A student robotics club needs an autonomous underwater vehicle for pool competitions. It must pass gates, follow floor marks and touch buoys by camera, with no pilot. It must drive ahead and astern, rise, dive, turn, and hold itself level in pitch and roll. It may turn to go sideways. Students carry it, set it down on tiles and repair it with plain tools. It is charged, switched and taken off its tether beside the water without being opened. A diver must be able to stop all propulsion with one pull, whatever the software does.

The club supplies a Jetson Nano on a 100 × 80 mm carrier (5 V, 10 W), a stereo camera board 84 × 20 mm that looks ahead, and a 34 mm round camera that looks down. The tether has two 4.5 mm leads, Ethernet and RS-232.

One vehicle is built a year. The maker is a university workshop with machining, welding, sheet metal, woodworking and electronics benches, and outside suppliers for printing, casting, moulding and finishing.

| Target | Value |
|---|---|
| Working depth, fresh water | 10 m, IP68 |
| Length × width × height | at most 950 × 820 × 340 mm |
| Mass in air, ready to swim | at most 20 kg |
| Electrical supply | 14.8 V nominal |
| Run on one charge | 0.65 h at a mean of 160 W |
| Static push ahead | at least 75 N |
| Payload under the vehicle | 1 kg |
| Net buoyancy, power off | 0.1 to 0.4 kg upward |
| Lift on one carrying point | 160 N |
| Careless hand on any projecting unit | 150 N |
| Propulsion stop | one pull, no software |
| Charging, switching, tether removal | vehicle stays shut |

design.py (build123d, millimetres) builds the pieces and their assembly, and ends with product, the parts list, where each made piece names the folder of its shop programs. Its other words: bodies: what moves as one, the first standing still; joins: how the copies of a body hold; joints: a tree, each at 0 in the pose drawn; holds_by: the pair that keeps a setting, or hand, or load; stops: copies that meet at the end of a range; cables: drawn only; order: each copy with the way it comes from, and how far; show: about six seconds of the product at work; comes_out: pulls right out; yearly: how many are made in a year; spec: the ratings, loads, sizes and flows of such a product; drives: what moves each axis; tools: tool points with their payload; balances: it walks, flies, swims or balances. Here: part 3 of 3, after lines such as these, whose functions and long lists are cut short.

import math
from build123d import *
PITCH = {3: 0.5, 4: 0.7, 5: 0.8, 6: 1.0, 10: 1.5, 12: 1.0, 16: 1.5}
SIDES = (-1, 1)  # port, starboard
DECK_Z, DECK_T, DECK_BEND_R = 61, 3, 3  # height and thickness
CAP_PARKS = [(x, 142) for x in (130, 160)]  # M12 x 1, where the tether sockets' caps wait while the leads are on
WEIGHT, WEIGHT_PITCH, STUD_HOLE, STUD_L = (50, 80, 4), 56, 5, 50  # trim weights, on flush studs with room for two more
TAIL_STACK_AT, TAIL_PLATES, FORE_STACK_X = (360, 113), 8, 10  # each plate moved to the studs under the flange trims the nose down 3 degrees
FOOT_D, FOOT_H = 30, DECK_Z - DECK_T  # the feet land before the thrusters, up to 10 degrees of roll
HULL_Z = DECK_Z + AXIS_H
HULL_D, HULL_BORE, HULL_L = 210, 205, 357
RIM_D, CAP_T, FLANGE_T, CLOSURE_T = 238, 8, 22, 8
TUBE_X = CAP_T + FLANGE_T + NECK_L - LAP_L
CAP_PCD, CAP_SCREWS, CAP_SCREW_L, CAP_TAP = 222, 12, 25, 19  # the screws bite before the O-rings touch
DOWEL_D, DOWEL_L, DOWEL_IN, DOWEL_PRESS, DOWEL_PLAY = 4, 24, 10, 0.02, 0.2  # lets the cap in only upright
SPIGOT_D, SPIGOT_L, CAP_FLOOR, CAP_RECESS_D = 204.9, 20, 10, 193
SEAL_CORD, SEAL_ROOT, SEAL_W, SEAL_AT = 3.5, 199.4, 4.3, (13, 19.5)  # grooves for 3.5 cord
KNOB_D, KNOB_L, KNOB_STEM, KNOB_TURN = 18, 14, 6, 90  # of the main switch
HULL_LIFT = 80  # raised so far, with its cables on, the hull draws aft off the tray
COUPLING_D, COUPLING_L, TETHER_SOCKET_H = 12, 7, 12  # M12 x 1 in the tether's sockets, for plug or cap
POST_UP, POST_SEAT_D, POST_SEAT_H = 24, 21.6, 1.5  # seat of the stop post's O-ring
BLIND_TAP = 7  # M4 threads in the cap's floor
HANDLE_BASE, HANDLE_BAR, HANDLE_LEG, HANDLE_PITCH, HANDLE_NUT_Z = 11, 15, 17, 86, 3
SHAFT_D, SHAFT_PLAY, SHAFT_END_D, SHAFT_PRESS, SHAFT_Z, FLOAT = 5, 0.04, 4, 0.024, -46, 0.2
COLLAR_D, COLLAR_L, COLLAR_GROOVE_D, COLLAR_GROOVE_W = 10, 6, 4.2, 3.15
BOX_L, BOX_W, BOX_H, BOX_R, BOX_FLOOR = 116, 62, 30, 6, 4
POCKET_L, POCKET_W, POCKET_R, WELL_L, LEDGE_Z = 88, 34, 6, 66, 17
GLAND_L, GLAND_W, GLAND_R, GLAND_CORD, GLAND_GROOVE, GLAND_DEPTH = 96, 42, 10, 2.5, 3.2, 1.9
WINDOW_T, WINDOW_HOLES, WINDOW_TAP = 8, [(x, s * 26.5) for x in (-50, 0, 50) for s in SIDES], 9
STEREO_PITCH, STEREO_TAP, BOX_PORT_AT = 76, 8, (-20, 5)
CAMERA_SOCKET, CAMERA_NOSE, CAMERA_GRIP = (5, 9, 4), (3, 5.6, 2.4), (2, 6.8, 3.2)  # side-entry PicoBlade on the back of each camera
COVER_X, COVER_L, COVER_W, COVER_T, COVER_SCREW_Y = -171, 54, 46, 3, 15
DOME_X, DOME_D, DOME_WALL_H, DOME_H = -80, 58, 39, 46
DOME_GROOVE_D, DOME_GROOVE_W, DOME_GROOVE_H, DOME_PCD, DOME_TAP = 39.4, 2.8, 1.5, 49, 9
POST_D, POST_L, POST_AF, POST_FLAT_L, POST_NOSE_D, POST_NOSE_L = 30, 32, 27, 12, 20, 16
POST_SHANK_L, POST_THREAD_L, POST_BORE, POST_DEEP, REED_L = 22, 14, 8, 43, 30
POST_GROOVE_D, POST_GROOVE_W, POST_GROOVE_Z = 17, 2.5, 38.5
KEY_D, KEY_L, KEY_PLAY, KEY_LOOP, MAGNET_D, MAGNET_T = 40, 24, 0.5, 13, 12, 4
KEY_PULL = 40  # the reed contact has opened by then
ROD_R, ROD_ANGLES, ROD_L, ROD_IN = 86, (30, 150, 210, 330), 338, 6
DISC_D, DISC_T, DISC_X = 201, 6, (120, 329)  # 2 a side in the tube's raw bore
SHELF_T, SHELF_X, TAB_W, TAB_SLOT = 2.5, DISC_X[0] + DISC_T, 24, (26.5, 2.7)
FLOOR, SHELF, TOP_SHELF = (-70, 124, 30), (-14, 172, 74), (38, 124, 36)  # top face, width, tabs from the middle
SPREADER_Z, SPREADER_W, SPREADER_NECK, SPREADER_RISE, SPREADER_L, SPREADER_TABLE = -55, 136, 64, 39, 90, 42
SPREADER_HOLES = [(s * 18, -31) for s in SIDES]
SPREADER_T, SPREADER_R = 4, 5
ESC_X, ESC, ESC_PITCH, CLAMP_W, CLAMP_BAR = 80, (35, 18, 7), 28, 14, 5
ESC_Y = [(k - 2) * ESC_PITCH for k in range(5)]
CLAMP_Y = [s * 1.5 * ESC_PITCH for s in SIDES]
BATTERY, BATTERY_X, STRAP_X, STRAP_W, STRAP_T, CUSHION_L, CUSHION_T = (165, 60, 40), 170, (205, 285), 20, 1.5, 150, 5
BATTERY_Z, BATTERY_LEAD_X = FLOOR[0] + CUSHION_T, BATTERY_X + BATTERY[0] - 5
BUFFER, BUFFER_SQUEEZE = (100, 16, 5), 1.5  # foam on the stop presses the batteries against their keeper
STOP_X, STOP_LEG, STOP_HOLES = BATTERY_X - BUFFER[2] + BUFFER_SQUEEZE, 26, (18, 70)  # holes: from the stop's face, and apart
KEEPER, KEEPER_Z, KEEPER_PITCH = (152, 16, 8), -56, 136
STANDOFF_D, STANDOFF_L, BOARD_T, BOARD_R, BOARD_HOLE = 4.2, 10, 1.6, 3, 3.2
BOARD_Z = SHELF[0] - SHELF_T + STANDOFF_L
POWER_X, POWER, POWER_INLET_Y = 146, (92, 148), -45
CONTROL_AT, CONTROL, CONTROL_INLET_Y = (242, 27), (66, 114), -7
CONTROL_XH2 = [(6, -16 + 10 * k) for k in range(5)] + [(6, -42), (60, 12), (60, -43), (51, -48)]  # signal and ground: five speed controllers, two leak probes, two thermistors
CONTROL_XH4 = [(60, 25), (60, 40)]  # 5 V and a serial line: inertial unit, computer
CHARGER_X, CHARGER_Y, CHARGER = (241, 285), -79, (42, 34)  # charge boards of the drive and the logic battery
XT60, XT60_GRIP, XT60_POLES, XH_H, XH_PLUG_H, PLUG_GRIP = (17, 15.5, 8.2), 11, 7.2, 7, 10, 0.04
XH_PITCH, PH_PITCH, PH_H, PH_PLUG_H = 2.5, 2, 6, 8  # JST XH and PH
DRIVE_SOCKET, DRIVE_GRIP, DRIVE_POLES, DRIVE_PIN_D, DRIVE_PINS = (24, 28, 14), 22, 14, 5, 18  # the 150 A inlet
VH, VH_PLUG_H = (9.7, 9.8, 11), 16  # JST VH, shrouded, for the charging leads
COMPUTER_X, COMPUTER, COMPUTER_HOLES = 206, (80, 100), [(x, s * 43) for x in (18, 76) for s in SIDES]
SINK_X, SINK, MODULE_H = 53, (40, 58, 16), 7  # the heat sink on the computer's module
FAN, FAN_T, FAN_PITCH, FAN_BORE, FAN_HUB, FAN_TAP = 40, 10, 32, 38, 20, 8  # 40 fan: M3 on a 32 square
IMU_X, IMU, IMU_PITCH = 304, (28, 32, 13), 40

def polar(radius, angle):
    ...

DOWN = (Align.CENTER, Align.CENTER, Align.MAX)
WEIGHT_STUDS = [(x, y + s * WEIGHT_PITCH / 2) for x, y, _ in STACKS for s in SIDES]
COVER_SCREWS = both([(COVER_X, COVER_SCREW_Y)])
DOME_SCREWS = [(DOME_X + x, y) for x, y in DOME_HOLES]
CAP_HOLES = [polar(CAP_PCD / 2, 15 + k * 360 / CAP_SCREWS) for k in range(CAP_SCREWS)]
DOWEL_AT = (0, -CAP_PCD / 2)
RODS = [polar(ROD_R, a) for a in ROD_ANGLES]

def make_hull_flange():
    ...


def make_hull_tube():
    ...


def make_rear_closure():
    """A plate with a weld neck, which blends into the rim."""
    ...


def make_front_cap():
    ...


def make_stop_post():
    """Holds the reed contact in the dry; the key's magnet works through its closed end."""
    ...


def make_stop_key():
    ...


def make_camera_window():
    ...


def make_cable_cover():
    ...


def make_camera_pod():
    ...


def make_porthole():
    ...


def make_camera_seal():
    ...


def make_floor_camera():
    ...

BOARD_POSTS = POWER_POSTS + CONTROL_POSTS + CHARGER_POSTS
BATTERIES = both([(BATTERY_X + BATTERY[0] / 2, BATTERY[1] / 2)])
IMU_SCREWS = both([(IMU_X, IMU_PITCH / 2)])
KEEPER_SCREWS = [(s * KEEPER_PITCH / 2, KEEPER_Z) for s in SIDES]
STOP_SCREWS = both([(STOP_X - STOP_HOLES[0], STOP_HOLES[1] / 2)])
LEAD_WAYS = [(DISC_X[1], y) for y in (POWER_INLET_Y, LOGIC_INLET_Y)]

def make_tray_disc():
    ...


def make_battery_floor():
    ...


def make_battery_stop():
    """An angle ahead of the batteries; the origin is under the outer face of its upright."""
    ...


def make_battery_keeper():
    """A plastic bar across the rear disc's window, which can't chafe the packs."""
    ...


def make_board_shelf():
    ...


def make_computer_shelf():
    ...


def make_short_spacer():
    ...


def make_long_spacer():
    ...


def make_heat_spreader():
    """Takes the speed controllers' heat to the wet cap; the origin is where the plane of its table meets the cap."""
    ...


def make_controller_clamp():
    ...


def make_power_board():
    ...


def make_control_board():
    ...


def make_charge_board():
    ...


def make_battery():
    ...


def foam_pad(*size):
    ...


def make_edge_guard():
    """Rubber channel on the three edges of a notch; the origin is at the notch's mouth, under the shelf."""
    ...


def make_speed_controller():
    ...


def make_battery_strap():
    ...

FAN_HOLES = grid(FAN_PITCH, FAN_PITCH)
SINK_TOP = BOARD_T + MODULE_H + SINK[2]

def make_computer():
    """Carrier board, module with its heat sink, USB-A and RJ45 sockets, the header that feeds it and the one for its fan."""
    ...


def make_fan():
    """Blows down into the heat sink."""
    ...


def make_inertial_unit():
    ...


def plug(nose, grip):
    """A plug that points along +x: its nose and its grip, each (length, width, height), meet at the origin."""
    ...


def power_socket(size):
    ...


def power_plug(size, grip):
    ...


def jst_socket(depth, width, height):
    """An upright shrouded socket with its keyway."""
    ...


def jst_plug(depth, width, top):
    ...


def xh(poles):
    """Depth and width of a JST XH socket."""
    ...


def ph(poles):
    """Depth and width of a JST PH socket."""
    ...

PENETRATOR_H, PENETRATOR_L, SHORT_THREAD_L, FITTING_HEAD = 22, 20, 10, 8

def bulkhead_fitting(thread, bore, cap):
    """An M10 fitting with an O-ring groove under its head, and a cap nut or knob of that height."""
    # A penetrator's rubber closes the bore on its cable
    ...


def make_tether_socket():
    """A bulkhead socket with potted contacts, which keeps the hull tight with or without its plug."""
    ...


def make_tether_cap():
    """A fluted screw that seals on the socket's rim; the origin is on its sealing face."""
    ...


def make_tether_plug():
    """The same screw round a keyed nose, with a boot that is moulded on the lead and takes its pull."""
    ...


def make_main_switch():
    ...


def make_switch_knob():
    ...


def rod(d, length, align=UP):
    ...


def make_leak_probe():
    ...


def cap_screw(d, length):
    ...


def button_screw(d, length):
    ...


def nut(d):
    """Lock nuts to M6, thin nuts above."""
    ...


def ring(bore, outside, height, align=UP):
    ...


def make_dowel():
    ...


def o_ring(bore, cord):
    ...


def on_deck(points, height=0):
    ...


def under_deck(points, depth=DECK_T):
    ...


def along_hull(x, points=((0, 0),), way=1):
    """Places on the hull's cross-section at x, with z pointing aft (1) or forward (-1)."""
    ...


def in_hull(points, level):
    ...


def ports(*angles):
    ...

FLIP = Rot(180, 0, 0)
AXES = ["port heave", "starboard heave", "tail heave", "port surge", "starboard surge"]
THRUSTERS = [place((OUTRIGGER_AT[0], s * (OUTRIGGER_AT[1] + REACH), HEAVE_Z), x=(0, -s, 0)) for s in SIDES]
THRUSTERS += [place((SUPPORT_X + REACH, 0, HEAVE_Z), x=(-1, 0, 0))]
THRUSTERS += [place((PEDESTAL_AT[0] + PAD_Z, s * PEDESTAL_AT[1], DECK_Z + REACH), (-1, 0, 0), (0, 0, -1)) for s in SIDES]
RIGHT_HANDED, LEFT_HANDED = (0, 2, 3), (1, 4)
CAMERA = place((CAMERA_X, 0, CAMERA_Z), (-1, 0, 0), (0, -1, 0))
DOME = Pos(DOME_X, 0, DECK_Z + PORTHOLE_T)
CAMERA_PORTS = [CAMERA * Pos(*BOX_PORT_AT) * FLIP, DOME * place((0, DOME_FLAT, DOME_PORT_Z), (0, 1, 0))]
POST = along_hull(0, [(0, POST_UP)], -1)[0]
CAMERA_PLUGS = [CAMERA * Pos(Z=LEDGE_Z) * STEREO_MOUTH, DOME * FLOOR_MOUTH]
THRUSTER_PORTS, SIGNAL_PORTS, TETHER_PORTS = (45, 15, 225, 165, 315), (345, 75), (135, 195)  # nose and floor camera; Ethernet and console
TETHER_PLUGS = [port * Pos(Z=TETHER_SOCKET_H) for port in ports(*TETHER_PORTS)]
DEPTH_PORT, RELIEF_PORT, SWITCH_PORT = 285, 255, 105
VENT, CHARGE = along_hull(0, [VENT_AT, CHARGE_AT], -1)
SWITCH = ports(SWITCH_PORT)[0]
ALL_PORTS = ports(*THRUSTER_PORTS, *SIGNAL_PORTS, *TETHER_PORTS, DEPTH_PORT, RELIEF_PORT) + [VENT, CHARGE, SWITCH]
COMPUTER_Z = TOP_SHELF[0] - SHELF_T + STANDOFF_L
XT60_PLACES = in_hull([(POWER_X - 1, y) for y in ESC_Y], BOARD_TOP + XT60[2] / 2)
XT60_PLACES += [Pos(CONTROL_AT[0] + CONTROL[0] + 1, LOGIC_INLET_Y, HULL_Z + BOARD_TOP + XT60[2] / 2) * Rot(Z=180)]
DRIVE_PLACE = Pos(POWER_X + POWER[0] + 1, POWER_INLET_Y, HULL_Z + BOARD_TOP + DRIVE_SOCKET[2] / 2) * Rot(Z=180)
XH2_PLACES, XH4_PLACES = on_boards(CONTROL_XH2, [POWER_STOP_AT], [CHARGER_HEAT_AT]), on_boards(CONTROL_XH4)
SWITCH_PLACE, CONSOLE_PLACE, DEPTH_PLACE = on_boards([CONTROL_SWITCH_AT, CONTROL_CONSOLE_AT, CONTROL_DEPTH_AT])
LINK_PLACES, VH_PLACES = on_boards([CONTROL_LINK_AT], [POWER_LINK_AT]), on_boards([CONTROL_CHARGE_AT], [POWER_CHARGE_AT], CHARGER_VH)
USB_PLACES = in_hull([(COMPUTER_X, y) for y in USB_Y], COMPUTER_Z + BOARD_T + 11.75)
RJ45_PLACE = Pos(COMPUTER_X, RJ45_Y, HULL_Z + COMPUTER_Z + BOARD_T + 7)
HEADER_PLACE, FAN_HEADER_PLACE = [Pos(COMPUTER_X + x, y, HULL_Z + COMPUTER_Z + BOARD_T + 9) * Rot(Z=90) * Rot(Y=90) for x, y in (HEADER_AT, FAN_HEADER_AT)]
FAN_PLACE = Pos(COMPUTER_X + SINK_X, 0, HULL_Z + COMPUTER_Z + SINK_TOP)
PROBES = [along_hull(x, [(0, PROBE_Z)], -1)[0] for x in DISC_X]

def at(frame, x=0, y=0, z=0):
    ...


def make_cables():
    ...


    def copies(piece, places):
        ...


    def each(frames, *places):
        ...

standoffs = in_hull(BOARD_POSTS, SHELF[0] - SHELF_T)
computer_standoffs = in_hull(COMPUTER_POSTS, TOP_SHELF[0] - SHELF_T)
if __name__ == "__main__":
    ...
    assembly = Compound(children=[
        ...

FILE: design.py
        *copies(button_screw(3, 8), [CAMERA * Pos(s * STEREO_PITCH / 2, 0, LEDGE_Z + BOARD_T) for s in SIDES]),  # Camera screw
        CAMERA * Pos(Z=BOX_H - GLAND_DEPTH / 2) * make_camera_seal(),  # Window seal-1
        CAMERA * Pos(Z=BOX_H) * make_camera_window(),  # Camera window-1
        *copies(ring(3.2, 7, 0.5), [CAMERA * Pos(x, y, BOX_H + WINDOW_T) for x, y in WINDOW_HOLES]),  # Window washer
        *copies(button_screw(3, 16), [CAMERA * Pos(x, y, BOX_H + WINDOW_T + 0.5) for x, y in WINDOW_HOLES]),  # Window screw
        Pos(COVER_X, 0, DECK_Z) * make_cable_cover(),  # Cable cover-1
        *copies(button_screw(4, 12), on_deck(COVER_SCREWS, COVER_T)),  # Cover screw
        *copies(nut(4), under_deck(COVER_SCREWS)),  # Cover nut
        DOME * make_camera_pod(),  # Camera pod-1
        DOME * make_floor_camera(),  # Floor camera-1
        DOME * Pos(Z=DOME_GROOVE_H / 2) * o_ring(37, 2),  # Porthole seal-1
        Pos(DOME_X, 0, DECK_Z) * make_porthole(),  # Porthole-1
        *copies(button_screw(3, 16), under_deck(DOME_SCREWS)),  # Pod screw
        *copies(bulkhead_fitting(SHORT_THREAD_L, 4.7, 12), CAMERA_PORTS),  # Camera penetrator
        *copies(plug((*CAMERA_NOSE[:2], CAMERA_NOSE[2] + PLUG_GRIP), CAMERA_GRIP), CAMERA_PLUGS),  # Camera plug

        along_hull(TUBE_X)[0] * make_hull_tube(),  # Hull tube-1
        along_hull(CAP_T)[0] * make_hull_flange(),  # Hull flange-1
        along_hull(HULL_L - CLOSURE_T)[0] * make_rear_closure(),  # Rear closure-1
        along_hull(0)[0] * make_front_cap(),  # Front cap-1
        along_hull(CAP_T + DOWEL_IN, [DOWEL_AT], -1)[0] * make_dowel(),  # Cap dowel-1
        *copies(o_ring(SEAL_ROOT, SEAL_CORD), [along_hull(x + SEAL_W / 2)[0] for x in SEAL_AT]),  # Cap seal
        *copies(cap_screw(5, CAP_SCREW_L), along_hull(0, CAP_HOLES, -1)),  # Cap screw
        *copies(bulkhead_fitting(PENETRATOR_L, 6.5, 12), ports(*THRUSTER_PORTS)),  # Thruster penetrator
        *copies(bulkhead_fitting(PENETRATOR_L, 4.7, 12), ports(*SIGNAL_PORTS)),  # Signal penetrator
        *copies(make_tether_socket(), ports(*TETHER_PORTS)),  # Tether socket
        *copies(make_tether_plug(), TETHER_PLUGS),  # Tether plug
        *copies(make_tether_cap(), on_deck(CAP_PARKS)),  # Tether cap
        ports(DEPTH_PORT)[0] * bulkhead_fitting(PENETRATOR_L, 0, 6),  # Depth sensor-1
        ports(RELIEF_PORT)[0] * bulkhead_fitting(PENETRATOR_L, 0, 8),  # Relief valve-1
        VENT * bulkhead_fitting(PENETRATOR_L, 0, 10),  # Vent plug-1
        CHARGE * bulkhead_fitting(PENETRATOR_L, 0, 14),  # Charging socket-1
        SWITCH * make_main_switch(),  # Main switch-1
        SWITCH * make_switch_knob(),  # Switch knob-1
        *copies(o_ring(12, 1.5), each(ALL_PORTS + CAMERA_PORTS, Pos(Z=0.575))),  # Port seal
        *copies(nut(10), each(ALL_PORTS, Pos(Z=-CAP_FLOOR) * FLIP) + [CAMERA * Pos(*BOX_PORT_AT, BOX_FLOOR)]),  # Port nut
        POST * make_stop_post(),  # Stop post-1
        POST * Pos(Z=-POST_SEAT_H / 2) * o_ring(16, 2),  # Post seal-1
        POST * Pos(Z=POST_GROOVE_Z + POST_GROOVE_W / 2) * o_ring(POST_GROOVE_D, 2),  # Key friction ring-1
        POST * Pos(Z=-CAP_FLOOR) * FLIP * nut(16),  # Post nut-1
        POST * Pos(Z=POST_DEEP) * rod(POST_BORE - 0.2, REED_L, DOWN),  # Reed contact-1
        POST * Pos(Z=POST_L) * make_stop_key(),  # Stop key-1
        POST * Pos(Z=POST_L + POST_NOSE_L + 0.4) * rod(MAGNET_D, MAGNET_T),  # Key magnet-1

        Pos(CAP_FLOOR, 0, HULL_Z + SPREADER_Z) * make_heat_spreader(),  # Heat spreader-1
        *copies(cap_screw(4, 10), along_hull(CAP_FLOOR + SPREADER_T, SPREADER_HOLES)),  # Spreader screw
        *copies(make_speed_controller(), in_hull([(ESC_X, y) for y in ESC_Y], SPREADER_Z)),  # Speed controller
        Pos(ESC_X, 0, HULL_Z + SPREADER_Z) * make_controller_clamp(),  # Controller clamp-1
        *copies(button_screw(4, 16), in_hull([(ESC_X, y) for y in CLAMP_Y], SPREADER_Z + ESC[2] + CLAMP_BAR)),  # Clamp screw
        *copies(rod(4, ROD_L, DOWN), along_hull(CAP_FLOOR - ROD_IN + ROD_L, RODS)),  # Tie rod
        *copies(make_short_spacer(), along_hull(CAP_FLOOR, RODS)),  # Short spacer
        *copies(make_long_spacer(), along_hull(SHELF_X, RODS)),  # Long spacer
        *copies(make_tray_disc(), [along_hull(x)[0] for x in DISC_X]),  # Tray disc
        *copies(ring(4.3, 9, 0.8), along_hull(DISC_X[1] + DISC_T, RODS)),  # Rod washer
        *copies(nut(4), along_hull(DISC_X[1] + DISC_T + 0.8, RODS)),  # Rod nut
        Pos(0, 0, HULL_Z + FLOOR[0] - SHELF_T) * make_battery_floor(),  # Battery floor-1
        Pos(0, 0, HULL_Z + SHELF[0] - SHELF_T) * make_board_shelf(),  # Board shelf-1
        *copies(make_edge_guard(), in_hull(LEAD_WAYS, SHELF[0] - SHELF_T)),  # Edge guard
        Pos(0, 0, HULL_Z + TOP_SHELF[0] - SHELF_T) * make_computer_shelf(),  # Computer shelf-1
        *copies(foam_pad(CUSHION_L, BATTERY[1], CUSHION_T), in_hull(BATTERIES, FLOOR[0])),  # Battery pad
        Pos(STOP_X, 0, HULL_Z + FLOOR[0]) * Rot(Z=90) * make_battery_stop(),  # Battery stop-1

        along_hull(STOP_X, [(0, FLOOR[0] + STOP_LEG - BUFFER[1] / 2)])[0] * foam_pad(*BUFFER),  # Battery buffer-1
        *copies(button_screw(4, 12), in_hull(STOP_SCREWS, FLOOR[0] + SHELF_T)),  # Stop screw
        *copies(nut(4), each(in_hull(STOP_SCREWS, FLOOR[0] - SHELF_T), FLIP)),  # Stop nut
        along_hull(DISC_X[1] + DISC_T, [(0, KEEPER_Z)])[0] * make_battery_keeper(),  # Battery keeper-1
        *copies(button_screw(4, 20), along_hull(DISC_X[1] + DISC_T + KEEPER[2], KEEPER_SCREWS)),  # Keeper screw
        *copies(nut(4), along_hull(DISC_X[1], KEEPER_SCREWS, -1)),  # Keeper nut
        *copies(make_battery(), in_hull(BATTERIES, BATTERY_Z)),  # Battery
        *copies(make_battery_strap(), in_hull([(x, 0) for x in STRAP_X], FLOOR[0])),  # Battery strap
        *copies(ring(3, STANDOFF_D, STANDOFF_L), standoffs),  # Standoff
        *copies(ring(2.5, STANDOFF_D, STANDOFF_L), computer_standoffs),  # Computer standoff
        Pos(POWER_X, 0, HULL_Z + BOARD_Z) * make_power_board(),  # Power board-1
        Pos(*CONTROL_AT, HULL_Z + BOARD_Z) * make_control_board(),  # Control board-1
        *copies(make_charge_board(), in_hull([(front, CHARGER_Y) for front in CHARGER_X], BOARD_Z)),  # Charge board
        Pos(COMPUTER_X, 0, HULL_Z + COMPUTER_Z) * make_computer(),  # Computer-1
        FAN_PLACE * make_fan(),  # Fan-1
        *copies(button_screw(3, 16), [FAN_PLACE * Pos(x, y, FAN_T) for x, y in FAN_HOLES]),  # Fan screw
        *copies(button_screw(3, 8), each(standoffs, Pos(Z=STANDOFF_L + BOARD_T))),  # Board screw
        *copies(cap_screw(2.5, 6), each(computer_standoffs, Pos(Z=STANDOFF_L + BOARD_T))),  # Computer screw
        Pos(IMU_X, 0, HULL_Z + TOP_SHELF[0]) * make_inertial_unit(),  # Inertial unit-1
        *copies(cap_screw(3, 10), in_hull(IMU_SCREWS, TOP_SHELF[0] + 2)),  # Inertial screw
        *copies(nut(3), each(in_hull(IMU_SCREWS, TOP_SHELF[0] - SHELF_T), FLIP)),  # Inertial nut
        *copies(make_leak_probe(), PROBES),  # Leak probe
        DRIVE_PLACE * power_socket(DRIVE_SOCKET),  # Drive socket-1
        DRIVE_PLACE * power_plug(DRIVE_SOCKET, DRIVE_GRIP),  # Drive plug-1
        *copies(power_socket(XT60), XT60_PLACES),  # Power socket
        *copies(power_plug(XT60, XT60_GRIP), XT60_PLACES),  # Power plug
        *copies(jst_socket(*xh(2), XH_H), XH2_PLACES),  # Two-pole socket
        *copies(jst_plug(*xh(2), XH_PLUG_H), XH2_PLACES),  # Two-pole plug
        *copies(jst_socket(*xh(4), XH_H), XH4_PLACES),  # Four-pole socket
        *copies(jst_plug(*xh(4), XH_PLUG_H), XH4_PLACES),  # Four-pole plug
        SWITCH_PLACE * jst_socket(*xh(3), XH_H),  # Switch lead socket-1
        SWITCH_PLACE * jst_plug(*xh(3), XH_PLUG_H),  # Switch lead plug-1
        CONSOLE_PLACE * jst_socket(*ph(3), PH_H),  # Console lead socket-1
        CONSOLE_PLACE * jst_plug(*ph(3), PH_PLUG_H),  # Console lead plug-1
        DEPTH_PLACE * jst_socket(*ph(4), PH_H),  # Depth lead socket-1
        DEPTH_PLACE * jst_plug(*ph(4), PH_PLUG_H),  # Depth lead plug-1
        *copies(jst_socket(*xh(5), XH_H), LINK_PLACES),  # Link socket
        *copies(jst_plug(*xh(5), XH_PLUG_H), LINK_PLACES),  # Link plug
        *copies(jst_socket(*VH), VH_PLACES),  # Charge lead socket
        *copies(jst_plug(*VH[:2], VH_PLUG_H), VH_PLACES),  # Charge lead plug
        *copies(plug((9, 12, 4.5 + PLUG_GRIP), (24, 15, 7.5)), USB_PLACES),  # USB plug
        RJ45_PLACE * plug((14, 11.7, 8 + PLUG_GRIP), (24, 13, 10)),  # Ethernet plug-1
        HEADER_PLACE * plug((6, 12, 5 + PLUG_GRIP), (6, 12, 5.4)),  # Header plug-1
        FAN_HEADER_PLACE * plug((6, 10, 4 + PLUG_GRIP), (6, 10, 4.4)),  # Fan plug-1
    ])

# ---------------------------------------------------------------- product

def made(name, material, finish, **more):
    return name, {"folder": name.lower().replace(" ", "_"), "material": material, "finish": finish, **more}


def bought(name, what, finish=None, grams=None, **more):
    return name, {"bought": what, **({"finish": finish} if finish else {}), **({"grams": grams} if grams else {}), **more}


def thread(d, start, end, male=False):
    return {"male": male, "d": d, "pitch": PITCH[d], "from": list(start), "to": list(end)}


def fitting(name, what, grams, length=PENETRATOR_L, *threads):
    return bought(name, what, "polished anodised aluminium", grams, material=BAR, threads=[thread(10, (0, 0, 0), (0, 0, -length), True), *threads])


def some(name, count, group=0):
    """The names of count copies: the first so many, or a later group of them."""
    return [f"{name}-{group * count + k + 1}" for k in range(count)]


def put(names, way=None, travel=30):
    names = [names] if isinstance(names, str) else names
    return {"put": names, "from": [round(v, 4) for v in way], "travel": travel} if way else {"put": names}


def aside(name, *steps):
    return {"group": name, "steps": list(steps)}


def towards(frame, x=0, y=0, z=0):
    return tuple(Vector(at(frame, x, y, z)) - frame.position)


ABOVE, BELOW, AHEAD, ASTERN = (0, 0, 1), (0, 0, -1), (-1, 0, 0), (1, 0, 0)
PLATE, BAR, STEEL, NYLON = "aluminium 5052-H32", "aluminium 6061-T6", "stainless steel 316", "PA12"
BRIGHT, GREY, BLACK, WHITE, STAINLESS = "aluminium", "grey anodised aluminium", "black plastic", "white plastic", "stainless steel"
PROPELLERS = [f"Right propeller-{RIGHT_HANDED.index(k) + 1}" if k in RIGHT_HANDED else f"Left propeller-{LEFT_HANDED.index(k) + 1}" for k in range(5)]
MOUNT_NAMES = some("Thruster adapter", 3) + some("Thruster pedestal", 2)
PORT_NAMES = some("Thruster penetrator", 5) + some("Signal penetrator", 2) + some("Tether socket", 2) + ["Depth sensor-1", "Relief valve-1", "Vent plug-1", "Charging socket-1", "Main switch-1"]
PORT_COUNT = len(PORT_NAMES)
SWITCH_UNIT = "M10 bulkhead rotary switch, sealed, on-off with detents, 30 V 5 A"
MOTOR = "frameless brushless outrunner motor 35 x 23, 16 V 350 W, nine arms and twelve poles, potted for flooded running"
COUPLING = thread(COUPLING_D, (0, 0, 0), (0, 0, -COUPLING_L), True)
WELDED = ["Hull flange-1", "Rear closure-1"]


def thruster_steps(k):
    """Rotor, motor and duct are each built aside; then the thruster goes on the deck with its mount."""
    n, frame, axis = k + 1, THRUSTERS[k], AXES[k]
    tail, nose, pad = towards(frame, z=1), towards(frame, z=-1), towards(frame, x=1)
    front, rear = some("Sleeve bearing", 2, k)
    steps = [
        aside(axis + " rotor", put(f"Rotor base-{n}"), put(f"Shaft-{n}", nose), put(f"Magnet ring-{n}", nose, 60), put(PROPELLERS[k], tail), put(some("Propeller screw", 2, k), tail)),
        aside(axis + " motor", put(f"Motor base-{n}"), put(front, nose), put(f"Stator-{n}", tail, 40), put(rear, tail), put(f"@{axis} rotor", tail, 55), put(f"Collar-{n}", nose),
              put(f"Collar screw-{n}", pad, 10), put(f"Nose cone-{n}", nose), put(some("Nose screw", 2, k), nose, 40)),
        aside(axis + " mount", put(MOUNT_NAMES[k]), put(some("Mount insert", 4, k), pad)),
    ]
    unit = [put(f"Duct-{n}"), put(some("Pad insert", 4, k), pad), put(f"@{axis} motor", nose, 45)]
    unit += [put(screw, towards(frame, *polar(1, 90 * j)), 15) for j, screw in enumerate(some("Duct screw", 4, k))]
    unit += [put(f"@{axis} mount", pad), put(some("Pad screw", 4, k), pad, 40)]
    if k < 2:
        unit += [put(f"Outrigger-{n}", pad), put(some("Adapter screw", 4, k), pad)]
    if k == 2:
        unit += [put("Tail support-1", pad), put(some("Tail adapter screw", 4), pad, 20), put(some("Support insert", 4), BELOW)]
    return steps + [aside(axis + " thruster", *unit), put(f"@{axis} thruster", ABOVE, 60)]


OWN_PLUGS = ["Switch lead", "Console lead", "Depth lead"]  # each fits one socket only
SOCKETS = {
    "Power board-1": some("Power socket", 5) + ["Drive socket-1", f"Two-pole socket-{len(CONTROL_XH2) + 1}", "Link socket-2", "Charge lead socket-2"],
    "Control board-1": some("Two-pole socket", len(CONTROL_XH2)) + some("Four-pole socket", len(CONTROL_XH4)) + [f"{lead} socket-1" for lead in OWN_PLUGS] + ["Power socket-6", "Link socket-1", "Charge lead socket-1"],
    **{f"Charge board-{n}": some("Charge lead socket", 2, n) + [f"Two-pole socket-{len(CONTROL_XH2) + 1 + n}"] for n in (1, 2)},
}
UPRIGHT_PLUGS = some("Two-pole plug", len(XH2_PLACES)) + some("Four-pole plug", len(XH4_PLACES)) + [f"{lead} plug-1" for lead in OWN_PLUGS] + some("Link plug", 2) + some("Charge lead plug", len(VH_PLACES))

ORDER = [
    put("Deck-1"), put(some("Weight stud", len(WEIGHT_STUDS)), ABOVE, 55), *[put(plate, BELOW, 55) for plate in some("Trim weight", 2 * TAIL_PLATES)], put(some("Weight nut", len(WEIGHT_STUDS)), BELOW, 55),
    put(some("Foot", 4), BELOW), put(some("Foot screw", 4), ABOVE),
    put(some("Saddle", 2), ABOVE), put(some("Saddle screw", 4), BELOW), put(some("Saddle liner", 2), ABOVE, 50),
    put(some("Handle", 2), ABOVE),
    *[{"put": some("Handle nut", 2, k), "path": [[0, 0, HANDLE_BASE - HANDLE_NUT_Z + 1], [0, s * 30, 0]]} for k, s in enumerate(SIDES)],
    put(some("Handle screw", 4), BELOW), put(some("Tether cap", 2), ABOVE),
    *[step for k in range(5) for step in thruster_steps(k)],
    put(some("Outrigger screw", 4), ABOVE), put(some("Outrigger nut", 4), BELOW), put(some("Support screw", 4), BELOW), put(some("Pedestal screw", 8), BELOW),
    *[aside(camera.lower(), put(camera + "-1"), put(f"Camera plug-{k + 1}", towards(CAMERA_PLUGS[k], x=-1), 10)) for k, camera in enumerate(("Stereo camera", "Floor camera"))],
    aside("nose camera", put("Camera housing-1"), put(f"Port seal-{PORT_COUNT + 1}", ASTERN), put("Camera penetrator-1", ASTERN), put(f"Port nut-{PORT_COUNT + 1}", AHEAD), put("@stereo camera", AHEAD), put(some("Camera screw", 2), AHEAD),
          put("Window seal-1", AHEAD), put("Camera window-1", AHEAD), put(some("Window washer", 6), AHEAD), put(some("Window screw", 6), AHEAD), put("Camera bracket-1", ASTERN, 40), put(some("Housing screw", 3), ASTERN)),
    put("@nose camera", ABOVE), put("Nose doubler-1", BELOW), put(some("Bracket screw", 2), ABOVE, 35), put(some("Bracket nut", 2), BELOW),
    put("Cable cover-1", ABOVE), put(some("Cover screw", 2), ABOVE), put(some("Cover nut", 2), BELOW),
    aside("pod", put("Camera pod-1"), put(f"Port seal-{PORT_COUNT + 2}", (0, 1, 0)), put("Camera penetrator-2", (0, 1, 0)), put("@floor camera", BELOW), put("Porthole seal-1", BELOW)),
    put("Porthole-1", ABOVE), put("@pod", ABOVE), put(some("Pod screw", 4), BELOW),
    *[aside(board.lower(), put(board), put(sockets, ABOVE)) for board, sockets in SOCKETS.items()],
    aside("board shelf", put("Board shelf-1"), put(some("Standoff", len(BOARD_POSTS)), BELOW), put(some("Edge guard", 2), ASTERN), *[put("@" + board.lower(), ABOVE) for board in SOCKETS],
          put(some("Board screw", len(BOARD_POSTS)), ABOVE)),
    aside("computer shelf", put("Computer shelf-1"), put(some("Computer standoff", 4), BELOW), put("Computer-1", ABOVE), put(some("Computer screw", 4), ABOVE), put("Inertial unit-1", ABOVE),
          put(some("Inertial screw", 2), ABOVE), put(some("Inertial nut", 2), BELOW), put("Fan-1", ABOVE), put(some("Fan screw", 4), ABOVE), put(["Header plug-1", "Fan plug-1"], ABOVE)),
    aside("battery floor", put("Battery floor-1"), put("Battery pad-1", ABOVE), put("Battery pad-2", ABOVE),
          put("Battery stop-1", ABOVE), put(some("Stop screw", 2), ABOVE), put(some("Stop nut", 2), BELOW), put("Battery buffer-1", ASTERN)),
    aside("stop post", put("Stop post-1"), put("Reed contact-1", ASTERN, 75), put("Post seal-1", ASTERN), put("Key friction ring-1", AHEAD, 15)),
    aside("tray", put("Front cap-1"), put(some("Port seal", PORT_COUNT), AHEAD), put(PORT_NAMES[:-1], AHEAD), put(["Main switch-1", "Switch knob-1"], AHEAD), put(some("Port nut", PORT_COUNT), ASTERN),
          put("@stop post", AHEAD), put("Post nut-1", ASTERN),
          put("Cap seal-1", ASTERN), put("Cap seal-2", ASTERN), put("Heat spreader-1", ASTERN), put(some("Spreader screw", 2), ASTERN), put(some("Speed controller", 5), ABOVE),
          put("Controller clamp-1", ABOVE), put(some("Clamp screw", 2), ABOVE), put(some("Tie rod", 4), ASTERN), put(some("Short spacer", 4), ASTERN, 340),
          put("Tray disc-1", ASTERN, 240), put("Leak probe-1", BELOW), put("@battery floor", ASTERN, 240), put("@board shelf", ASTERN, 240),
          *[{"put": [piece], "path": [[DISC_X[0] - POWER_X - 10, 0, 0], [0, 0, 100]]} for piece in some("Power plug", 5)],  # one by one, on their controllers' leads, through the disc's window
          put(UPRIGHT_PLUGS, ABOVE, 12), put("@computer shelf", ASTERN, 240), put(some("USB plug", 2) + ["Ethernet plug-1"], AHEAD, 20),
          put(some("Long spacer", 4), ASTERN, 230), put("Tray disc-2", ASTERN), put("Leak probe-2", BELOW), put(some("Rod washer", 4), ASTERN), put(some("Rod nut", 4), ASTERN),
          put("Battery-1", ASTERN, 180), put("Battery-2", ASTERN, 180), {"put": some("Battery strap", 2), "in_place": "wound"}, put(["Drive plug-1", "Power plug-6"], ASTERN, 130),
          put("Battery keeper-1", ASTERN), put(some("Keeper screw", 2), ASTERN), put(some("Keeper nut", 2), AHEAD, 10)),
    aside("weldment", put("Hull tube-1"), put("Hull flange-1", AHEAD), put("Rear closure-1", ASTERN)),
    aside("hull", put("@weldment"), put("Cap dowel-1", AHEAD), put("@tray", AHEAD, 350), put(some("Cap screw", CAP_SCREWS), AHEAD)),
    put("@hull", ABOVE, HULL_LIFT),
    aside("bands", put("Band-1"), put(some("Name strip", 2), ASTERN), put("Band-2", ASTERN), put(some("Band liner", 2), BELOW, 220)),
    put("@bands", ABOVE, 230), put(some("Band sleeve", 4), ABOVE, 50), put(some("Band washer", 4), ABOVE), put(some("Band screw", 4), ABOVE, 65), put(some("Band nut", 4), BELOW),
    put(some("Tether plug", 2), AHEAD, 15),
    aside("key", put("Stop key-1"), put("Key magnet-1", ASTERN)), put("@key", AHEAD),
]

# Screws without a lock nut are set in medium threadlocker, those in aluminium that gets wet in anti-seize paste, and those in acetal or ABS dry.
JOINS = [
    *[["Hull tube-1", piece, "weld"] for piece in WELDED],  # TIG, all round
    *[[f"Name strip-{a}", f"Band-{b}", "glue"] for a in (1, 2) for b in (1, 2)],
    *[[f"{holder} liner-{n}", f"{holder}-{n}", "glue"] for holder in ("Saddle", "Band") for n in (1, 2)],  # self-adhesive
    *[[piece, "Deck-1", "press"] for piece in some("Weight stud", len(WEIGHT_STUDS))],  # self-clinching, with flush heads
    ["Cap dowel-1", "Hull flange-1", "press"],
    *[[piece, "Tail support-1", "press"] for piece in some("Support insert", 4)],  # all inserts are knurled and melted in
    *[[piece, MOUNT_NAMES[k], "press"] for k in range(5) for piece in some("Mount insert", 4, k)],
    *[[piece, f"Duct-{k + 1}", "press"] for k in range(5) for piece in some("Pad insert", 4, k)],
    *[[piece, f"Motor base-{k + 1}", "press"] for k in range(5) for piece in some("Sleeve bearing", 2, k)],  # rotor base and collar shut them in
    *[[f"{a}-{n}", f"{b}-{n}", how] for n in range(1, 6) for a, b, how in (("Stator", "Motor base", "glue"), ("Shaft", "Rotor base", "press"), ("Rotor base", "Magnet ring", "glue"))],  # epoxy; knurl
    ["Floor camera-1", "Camera pod-1", "glue"], ["Reed contact-1", "Stop post-1", "glue"],  # silicone, which can be cut out
    ["Key magnet-1", "Stop key-1", "glue"],  # bedded and coated in epoxy
    *[[f"Leak probe-{n}", f"Tray disc-{n}", "glue"] for n in (1, 2)],  # self-adhesive
    *[[piece, "Board shelf-1", "glue"] for piece in some("Edge guard", 2)],  # self-adhesive
    *[[piece, "Battery floor-1", "glue"] for piece in some("Battery pad", 2)],  # self-adhesive
    ["Battery buffer-1", "Battery stop-1", "glue"],  # self-adhesive
    *[[piece, "Heat spreader-1", "glue"] for piece in some("Speed controller", 5)],  # thermal tape; the clamp keeps them if it lets go
    *[[strap, piece, "tie"] for strap in some("Battery strap", 2) for piece in ("Battery-1", "Battery-2", "Battery floor-1")],  # closed by hook and loop
    *[[piece, "Board shelf-1", "press"] for piece in some("Standoff", len(BOARD_POSTS))],  # self-clinching
    *[[piece, "Computer shelf-1", "press"] for piece in some("Computer standoff", 4)],  # self-clinching
    *[[piece, board, "solder"] for board, sockets in SOCKETS.items() for piece in sockets],  # all by pins through the board
    # Plugs are pushed in by hand and held by their contacts and latches
    *[[piece.replace("socket", "plug"), piece, "press"] for sockets in SOCKETS.values() for piece in sockets],
    ["Camera plug-1", "Stereo camera-1", "press"], ["Camera plug-2", "Floor camera-1", "press"],
    *[[piece, "Computer-1", "press"] for piece in some("USB plug", 2) + ["Ethernet plug-1", "Header plug-1", "Fan plug-1"]],
]

product = {
    "name": "Student autonomous underwater vehicle",
    "yearly": 1,
    "pieces": dict([
        made("Deck", PLATE, BRIGHT, threads=[thread(COUPLING_D, (x, y, DECK_T), (x, y, 0)) for x, y in CAP_PARKS]),
        made("Nose doubler", PLATE, BRIGHT),
        made("Trim weight", STEEL, STAINLESS),
        made("Outrigger", PLATE, BRIGHT),
        made("Tail support", NYLON, WHITE),
        made("Saddle", "ABS", BLACK),
        made("Band", NYLON, WHITE),
        made("Band sleeve", STEEL, STAINLESS),
        made("Name strip", NYLON, WHITE),
        made("Handle", NYLON, WHITE),
        made("Thruster adapter", NYLON, BLACK),
        made("Thruster pedestal", NYLON, BLACK),
        made("Duct", NYLON, BLACK),
        made("Motor base", NYLON, BLACK),
        made("Nose cone", NYLON, BLACK),
        made("Right propeller", NYLON, "#16305c plastic"),
        made("Left propeller", NYLON, "#16305c plastic"),
        made("Shaft", STEEL, STAINLESS),
        made("Rotor base", STEEL, STAINLESS),
        made("Camera bracket", NYLON, BLACK),
        made("Camera housing", "acetal (POM)", WHITE),
        made("Camera window", "acrylic", "clear"),
        made("Cable cover", NYLON, "grey plastic"),
        made("Camera pod", BAR, "polished aluminium"),
        made("Porthole", "acrylic", "clear"),
        made("Hull tube", BAR, GREY),
        made("Hull flange", BAR, "dark grey anodised aluminium"),
        made("Rear closure", BAR, GREY),
        made("Front cap", BAR, BRIGHT, threads=[thread(4, (x, y, CAP_FLOOR), (x, y, CAP_FLOOR - BLIND_TAP)) for x, y in RODS + SPREADER_HOLES]),
        made("Stop post", BAR, BRIGHT, threads=[thread(16, (0, 0, -POST_SHANK_L), (0, 0, POST_THREAD_L - POST_SHANK_L), True)]),
        made("Stop key", NYLON, BLACK),
        made("Heat spreader", PLATE, BRIGHT),
        made("Controller clamp", NYLON, WHITE),
        made("Short spacer", BAR, BRIGHT),
        made("Long spacer", BAR, BRIGHT),
        made("Tray disc", "ABS", WHITE),
        made("Battery floor", PLATE, BRIGHT),
        made("Battery stop", PLATE, BRIGHT),
        made("Battery keeper", NYLON, WHITE),
        made("Board shelf", PLATE, BRIGHT),
        made("Computer shelf", PLATE, BRIGHT),
        made("Power board", "FR4", "green plastic"),
        made("Control board", "FR4", "green plastic"),
        made("Charge board", "FR4", "green plastic"),
        bought("Stator", MOTOR, "copper", 58),
        bought("Magnet ring", MOTOR, "dark grey paint", 37),
        bought("Sleeve bearing", "flanged plain bearing 5x7x5, flange 11x1, water-lubricated polymer", "grey plastic", 0.2, material="PPS-GF40"),
        bought("Collar", "shaft collar DIN 705 A5, stainless", STAINLESS, 2.5, material=STEEL, threads=[thread(3, (SHAFT_D / 2 - 0.4, 0, 0), (COLLAR_D / 2, 0, 0))]),
        bought("Speed controller", "reversible sensorless brushless speed controller 7-26 V 30 A, with bullet sockets for the motor", "blue plastic", 17),
        bought("Battery", "lithium polymer battery 4S 14.8 V 8 Ah 20 C, with 150 A protection and balancing board and two 10k thermistors", "blue plastic", 800),
        bought("Battery pad", "self-adhesive anti-slip foam battery pad 150x60x5", "black rubber", 5, material="foam"),
        bought("Battery buffer", "self-adhesive foam strip 100x16x5", "black rubber", 1, material="foam"),
        bought("Edge guard", "self-adhesive EPDM grommet strip for 2.5 sheet, 70 long", "black rubber", 1, material="rubber EPDM"),
        bought("Battery strap", "hook-and-loop battery strap 20 x 400", "black fabric", 8, material="fabric"),
        bought("Computer", "Jetson Nano computer on its carrier with heat sink, 5 V 10 W", BLACK, 140, threads=[thread(3, (SINK_X + x, y, SINK_TOP), (SINK_X + x, y, SINK_TOP - FAN_TAP)) for x, y in FAN_HOLES]),
        bought("Fan", f"axial fan {FAN}x{FAN}x{FAN_T}, 5 V 0.35 W, 8 m3/h, with speed control and tachometer", BLACK, 14),
        bought("Inertial unit", "inertial attitude sensor with gyro heading, 5 V 0.3 W", "orange plastic", 12),
        bought("Stereo camera", "stereo USB camera board, 5 V 1 W", BLACK, 18),
        bought("Floor camera", "round USB camera module, 5 V 0.6 W", BLACK, 14),
        bought("Leak probe", "self-adhesive leak probe", "yellow plastic", 1),
        bought("Reed contact", "potted reed switch, normally open, 100 V 0.5 A", BLACK, 3),
        bought("Key magnet", f"MAGNET {MAGNET_D}x{MAGNET_T}"),
        fitting("Thruster penetrator", "M10 cable gland with rubber compression seal, IP68, for 6.3 cable", 10),
        fitting("Signal penetrator", "M10 cable gland with rubber compression seal, IP68, for 4.5 cable", 11),
        fitting("Camera penetrator", "M10 cable gland with rubber compression seal, IP68, for 4.5 cable, short thread", 9, SHORT_THREAD_L),
        fitting("Tether socket", "M10 subsea bulkhead socket, keyed, four potted poles 2 A, M12x1 coupling, tight to 100 m open or mated, with twisted-pair lead", 14, PENETRATOR_L,
                thread(COUPLING_D, (0, 0, TETHER_SOCKET_H), (0, 0, TETHER_SOCKET_H - COUPLING_L - 1))),  # the two have different keys
        bought("Tether plug", "subsea cable plug, keyed, four poles 2 A, M12x1 coupling screw with its seal, moulded on 4.5 cable", "polished anodised aluminium", 9, material=BAR, threads=[COUPLING]),
        bought("Tether cap", "M12x1 sealing cap for a subsea socket, with its seal", BLACK, 4, material="acetal (POM)", threads=[COUPLING]),
        fitting("Depth sensor", "M10 bulkhead pressure sensor 2 bar, I2C, 3.3 V", 12),
        fitting("Vent plug", "M10 enclosure vent with plug", 13),
        fitting("Relief valve", "M10 pressure relief valve, opens outward at 0.6 bar", 14),
        fitting("Charging socket", "M10 bulkhead socket, keyed, four poles 10 A, IP68, with screwed sealing cap", 16),
        fitting("Main switch", SWITCH_UNIT, 10),
        bought("Switch knob", SWITCH_UNIT, "polished anodised aluminium", 8, material=BAR),
        bought("Drive socket", "keyed two-pole board socket 150 A, 8 mm contacts", "yellow plastic", 18),
        bought("Drive plug", "keyed two-pole cable plug 150 A, 8 mm contacts", "yellow plastic", 20),
        bought("Power socket", "XT60PW board socket 60 A", "yellow plastic", 4),
        bought("Power plug", "XT60 cable plug 60 A", "yellow plastic", 4),
        bought("Two-pole socket", "JST B2B-XH-A socket 3 A", WHITE, 0.3),
        bought("Two-pole plug", "JST XHP-2 plug 3 A", WHITE, 0.3),
        bought("Four-pole socket", "JST B4B-XH-A socket 3 A", WHITE, 0.5),
        bought("Four-pole plug", "JST XHP-4 plug 3 A", WHITE, 0.5),
        bought("Switch lead socket", "JST B3B-XH-A socket 3 A", WHITE, 0.4),
        bought("Switch lead plug", "JST XHP-3 plug 3 A", WHITE, 0.4),
        bought("Console lead socket", "JST B3B-PH-K-S socket 2 A", WHITE, 0.2),
        bought("Console lead plug", "JST PHR-3 plug 2 A", WHITE, 0.2),
        bought("Depth lead socket", "JST B4B-PH-K-S socket 2 A", WHITE, 0.3),
        bought("Depth lead plug", "JST PHR-4 plug 2 A", WHITE, 0.3),
        bought("Link socket", "JST B5B-XH-A socket 3 A", WHITE, 0.6),
        bought("Link plug", "JST XHP-5 plug 3 A", WHITE, 0.6),
        bought("Charge lead socket", "JST B2P-VH-FB-B socket 10 A", WHITE, 1),
        bought("Charge lead plug", "JST VHR-2N plug 10 A", WHITE, 1),
        bought("USB plug", "USB-A cable plug", BLACK, 6),
        bought("Ethernet plug", "RJ45 cable plug", "grey plastic", 5),
        bought("Header plug", "keyed header plug 2x4, 2.54 pitch, 3 A", BLACK, 1),
        bought("Fan plug", "keyed fan plug, four poles, 2.54 pitch, 1 A", BLACK, 1),
        bought("Camera plug", "Molex PicoBlade plug, keyed, four poles, 1.25 pitch, 1 A", WHITE, 0.1),
        bought("Foot", "rubber foot 30x58 with stainless M4 insert", "black rubber", 40, threads=[thread(4, (0, 0, FOOT_H), (0, 0, FOOT_H - 12))]),
        bought("Saddle liner", "self-adhesive closed-cell EPDM strip 20x4, 185 long", "black rubber", 3, material="foam"),
        bought("Band liner", "self-adhesive closed-cell EPDM strip 20x4, 315 long", "black rubber", 4, material="foam"),
        bought("Window seal", "O-ring 80x2.5 NBR, laid in an oblong groove", "black rubber", 1.6, material="rubber NBR"),
        bought("Cap seal", "O-ring 195x3.5 NBR, stretched 2% onto its groove", "black rubber", 7, material="rubber NBR"),
        *[bought(name, "ORING " + size, material="rubber NBR") for name, size in (("Port seal", "12x1.5"), ("Post seal", "16x2"), ("Key friction ring", "17x2"), ("Porthole seal", "37x2"))],
        *[bought(name, size) for name, size in (("Support insert", "INSERT M5x8"), ("Mount insert", "INSERT M4x6"), ("Pad insert", "INSERT M3x5"), ("Standoff", f"STANDOFF M3x{STANDOFF_L}"),
                                               ("Computer standoff", f"STANDOFF M2.5x{STANDOFF_L}"))],
        *[bought(name, size, STAINLESS) for size, names in {  # A4 stainless throughout
            "ISO7380 M3x8": ["Propeller screw", "Camera screw", "Board screw"],
            "ISO7380 M3x16": ["Window screw", "Pod screw", "Fan screw"],
            "ISO7380 M4x10": ["Pedestal screw"],
            "ISO7380 M4x12": ["Foot screw", "Adapter screw", "Cover screw", "Stop screw"],
            "ISO7380 M4x16": ["Clamp screw"],
            "ISO7380 M4x20": ["Keeper screw"],
            "ISO7380 M4x25": ["Housing screw"],
            "ISO7380 M5x10": ["Support screw"],
            "ISO7380 M5x16": ["Outrigger screw"],
            "ISO7380 M5x30": ["Bracket screw"],
            "ISO7380 M6x14": ["Handle screw"],
            "ISO7380 M6x16": ["Saddle screw"],
            "ISO4017 M4x16": ["Tail adapter screw"],  # a spanner reaches them behind the hull
            "ISO4762 M2.5x6": ["Computer screw"],
            "ISO4762 M3x10": ["Pad screw", "Inertial screw"],
            "ISO4762 M4x10": ["Spreader screw"],
            f"ISO4762 M5x{CAP_SCREW_L}": ["Cap screw"],
            "ISO4762 M5x55": ["Band screw"],
            "ISO4026 M3x3": ["Collar screw"],
            "TAPPING 2.9x9.5": ["Duct screw"],
            "TAPPING 2.9x13": ["Nose screw"],
            f"ROD M4x{ROD_L}": ["Tie rod"],
            f"STUD M5x{STUD_L}": ["Weight stud"],
            f"ISO2338 {DOWEL_D}x{DOWEL_L}": ["Cap dowel"],
            "ISO10511 M3": ["Inertial nut"],
            "ISO10511 M4": ["Cover nut", "Rod nut", "Stop nut", "Keeper nut"],
            "ISO7040 M5": ["Outrigger nut", "Band nut", "Bracket nut", "Weight nut"],
            "ISO7040 M6": ["Handle nut"],
            "ISO4035 M10": ["Port nut"],
            "ISO4035 M16x1.5": ["Post nut"],
            "ISO7089 M3": ["Window washer"],
            "ISO7089 M4": ["Rod washer"],
            "ISO7089 M5": ["Band washer"],
        }.items() for name in names],
    ]),
    "bodies": {
        "vehicle": ["Deck-1"],
        **{axis + " rotor": [f"{piece}-{k + 1}" for piece in ("Shaft", "Rotor base", "Magnet ring", "Collar", "Collar screw")] + [PROPELLERS[k]] + some("Propeller screw", 2, k) for k, axis in enumerate(AXES)},
        "key": ["Stop key-1", "Key magnet-1"],
        "knob": ["Switch knob-1"],
    },
    "joins": JOINS,
    "joints": [
        *[{"name": axis, "type": "hinge", "on": "vehicle", "moves": axis + " rotor", "at": at(frame), "axis": towards(frame, z=1)} for axis, frame in zip(AXES, THRUSTERS)],
        {"name": "stop key", "type": "slide", "on": "vehicle", "moves": "key", "at": at(POST, z=POST_L), "axis": AHEAD, "range": [0, KEY_PULL], "comes_out": True, "holds_by": ["Key friction ring-1", "Stop key-1"]},
        {"name": "main switch", "type": "hinge", "on": "vehicle", "moves": "knob", "at": at(SWITCH, z=FITTING_HEAD), "axis": AHEAD, "range": [0, KNOB_TURN], "holds_by": ["Main switch-1", "Switch knob-1"]},  # 0 is on
    ],
    "stops": [{"joint": "stop key", "at": 0, "between": ["Stop key-1", "Stop post-1"]}],
    "drives": [{"joint": axis, "by": [f"Stator-{k + 1}", f"Magnet ring-{k + 1}"], "rated": 0.35, "peak": 0.5, "speed": 3500 * 6} for k, axis in enumerate(AXES)],
    "tools": [{"on": "Deck-1", "at": [TAIL_STACK_AT[0], 0, DECK_Z - DECK_T], "payload_kg": 1}],  # bolted on the tail stacks' studs, in place of four plates of each
    "balances": True,  # it swims
    # Drive rail: Battery-1, 14.8 V, 120 A peak, by two 10 mm2 leads and a 150 A plug to the power board: bolted 150 A fuse, shunt, five P-channel transistors, five 30 A fuses.
    #   Each outlet feeds one 30 A speed controller by two 2.5 mm2 leads, 75 long; each controller feeds one stator (24 A peak) by a three-core 6.3 cable.
    #   The five-core link (violet) brings the rail's current, the pack's voltage and the outlets' voltage to the microcontroller,
    #   which keeps the mean under 60 A and ends the run at a fifth of the charge. The motors have neither brake nor encoder.
    # Stop: a 30 mA loop through the reed contact (yellow lead) and the control board's arming transistor holds the rail on; either one cuts it, the key without software.
    #   A wet film of over 500 ohms can't hold it on. The microcontroller reads the key, and arms again only on command, with all pulses at neutral.
    # Logic rail: Battery-2, 14.8 V, 1 A, by two leads to the control board: 3 A fuse, main switch on the cap (orange lead), 5 V 3 A and 3.3 V 0.3 A. Switched off, both rails are dead.
    #   5 V: computer (four-core lead with its serial line) and inertial unit; both cameras hang on the computer's USB, and the fan on its fan header, which also reads its speed.
    #   With the fan the heat sink has about 2 K/W: at 10 W the chip stays near 65 C in hull air of 38 C.
    #   3.3 V: microcontroller, depth sensor (I2C), two leak probes (blue leads; wet, they pull their inputs low), one thermistor of each pack (green leads), five pulse outputs (white leads) to the speed controllers.
    # Charging: a 16.8 V supply limited to 4 A for each pack, from the socket on the cap by twin leads (brown) through that pack's charge board to a 7 A fuse on the power or control board.
    #   The charge board passes current only towards the pack, so the socket's pins are dead, and only from 3 to 44 C at the pack's second thermistor (green lead).
    #   It runs on the charger's own voltage, with the main switch on or off; a broken or shorted thermistor stops the charge. The hull stays shut, with its vent open.
    # Tether: the grey lead is the computer's Ethernet, the red one the microcontroller's RS-232 console. Each unscrews from its socket on the cap, which takes a sealing cap for a free run.
    "cables": make_cables(),
    "order": ORDER,
    "show": [
        {"move": dict(zip(AXES, (-1080, 1080, -1260))), "seconds": 1.5, "steady": True},  # dive: a right-hand propeller pushes along its axis when it turns positive
        {"move": dict(zip(AXES, (-1440, 1440, -1680, 1440, -1440))), "seconds": 2, "steady": True},  # run ahead, holding depth
        {"move": dict(zip(AXES, (-1800, 1800, -2100, 2160, -720))), "seconds": 1.5, "steady": True},  # turn on the spot
        {"move": {"stop key": KEY_PULL}, "seconds": 0.6},  # the diver stops it
        {"move": {"main switch": KNOB_TURN}, "seconds": 0.4},
        {"move": {"stop key": 0, "main switch": 0}, "seconds": 0.6},
    ],
    # 160 W is the mean of a pool run; 145 W of it empties the drive battery to a fifth in 0.65 hours.
    "spec": {"grams": 16600, "size": [845, 736, 305], "volts": 14.8, "watts": 160, "run_hours": 0.65, "ip": 68,
             "loads": [{"in": "Hull tube-1", "bar": 1}, {"on": "Handle-1", "newtons": 160, "way": ABOVE},
                       *[{"on": piece, "newtons": 150, "way": way} for piece, way in (("Camera housing-1", BELOW), ("Duct-1", BELOW), ("Duct-3", BELOW), ("Duct-4", ASTERN))]]},
}
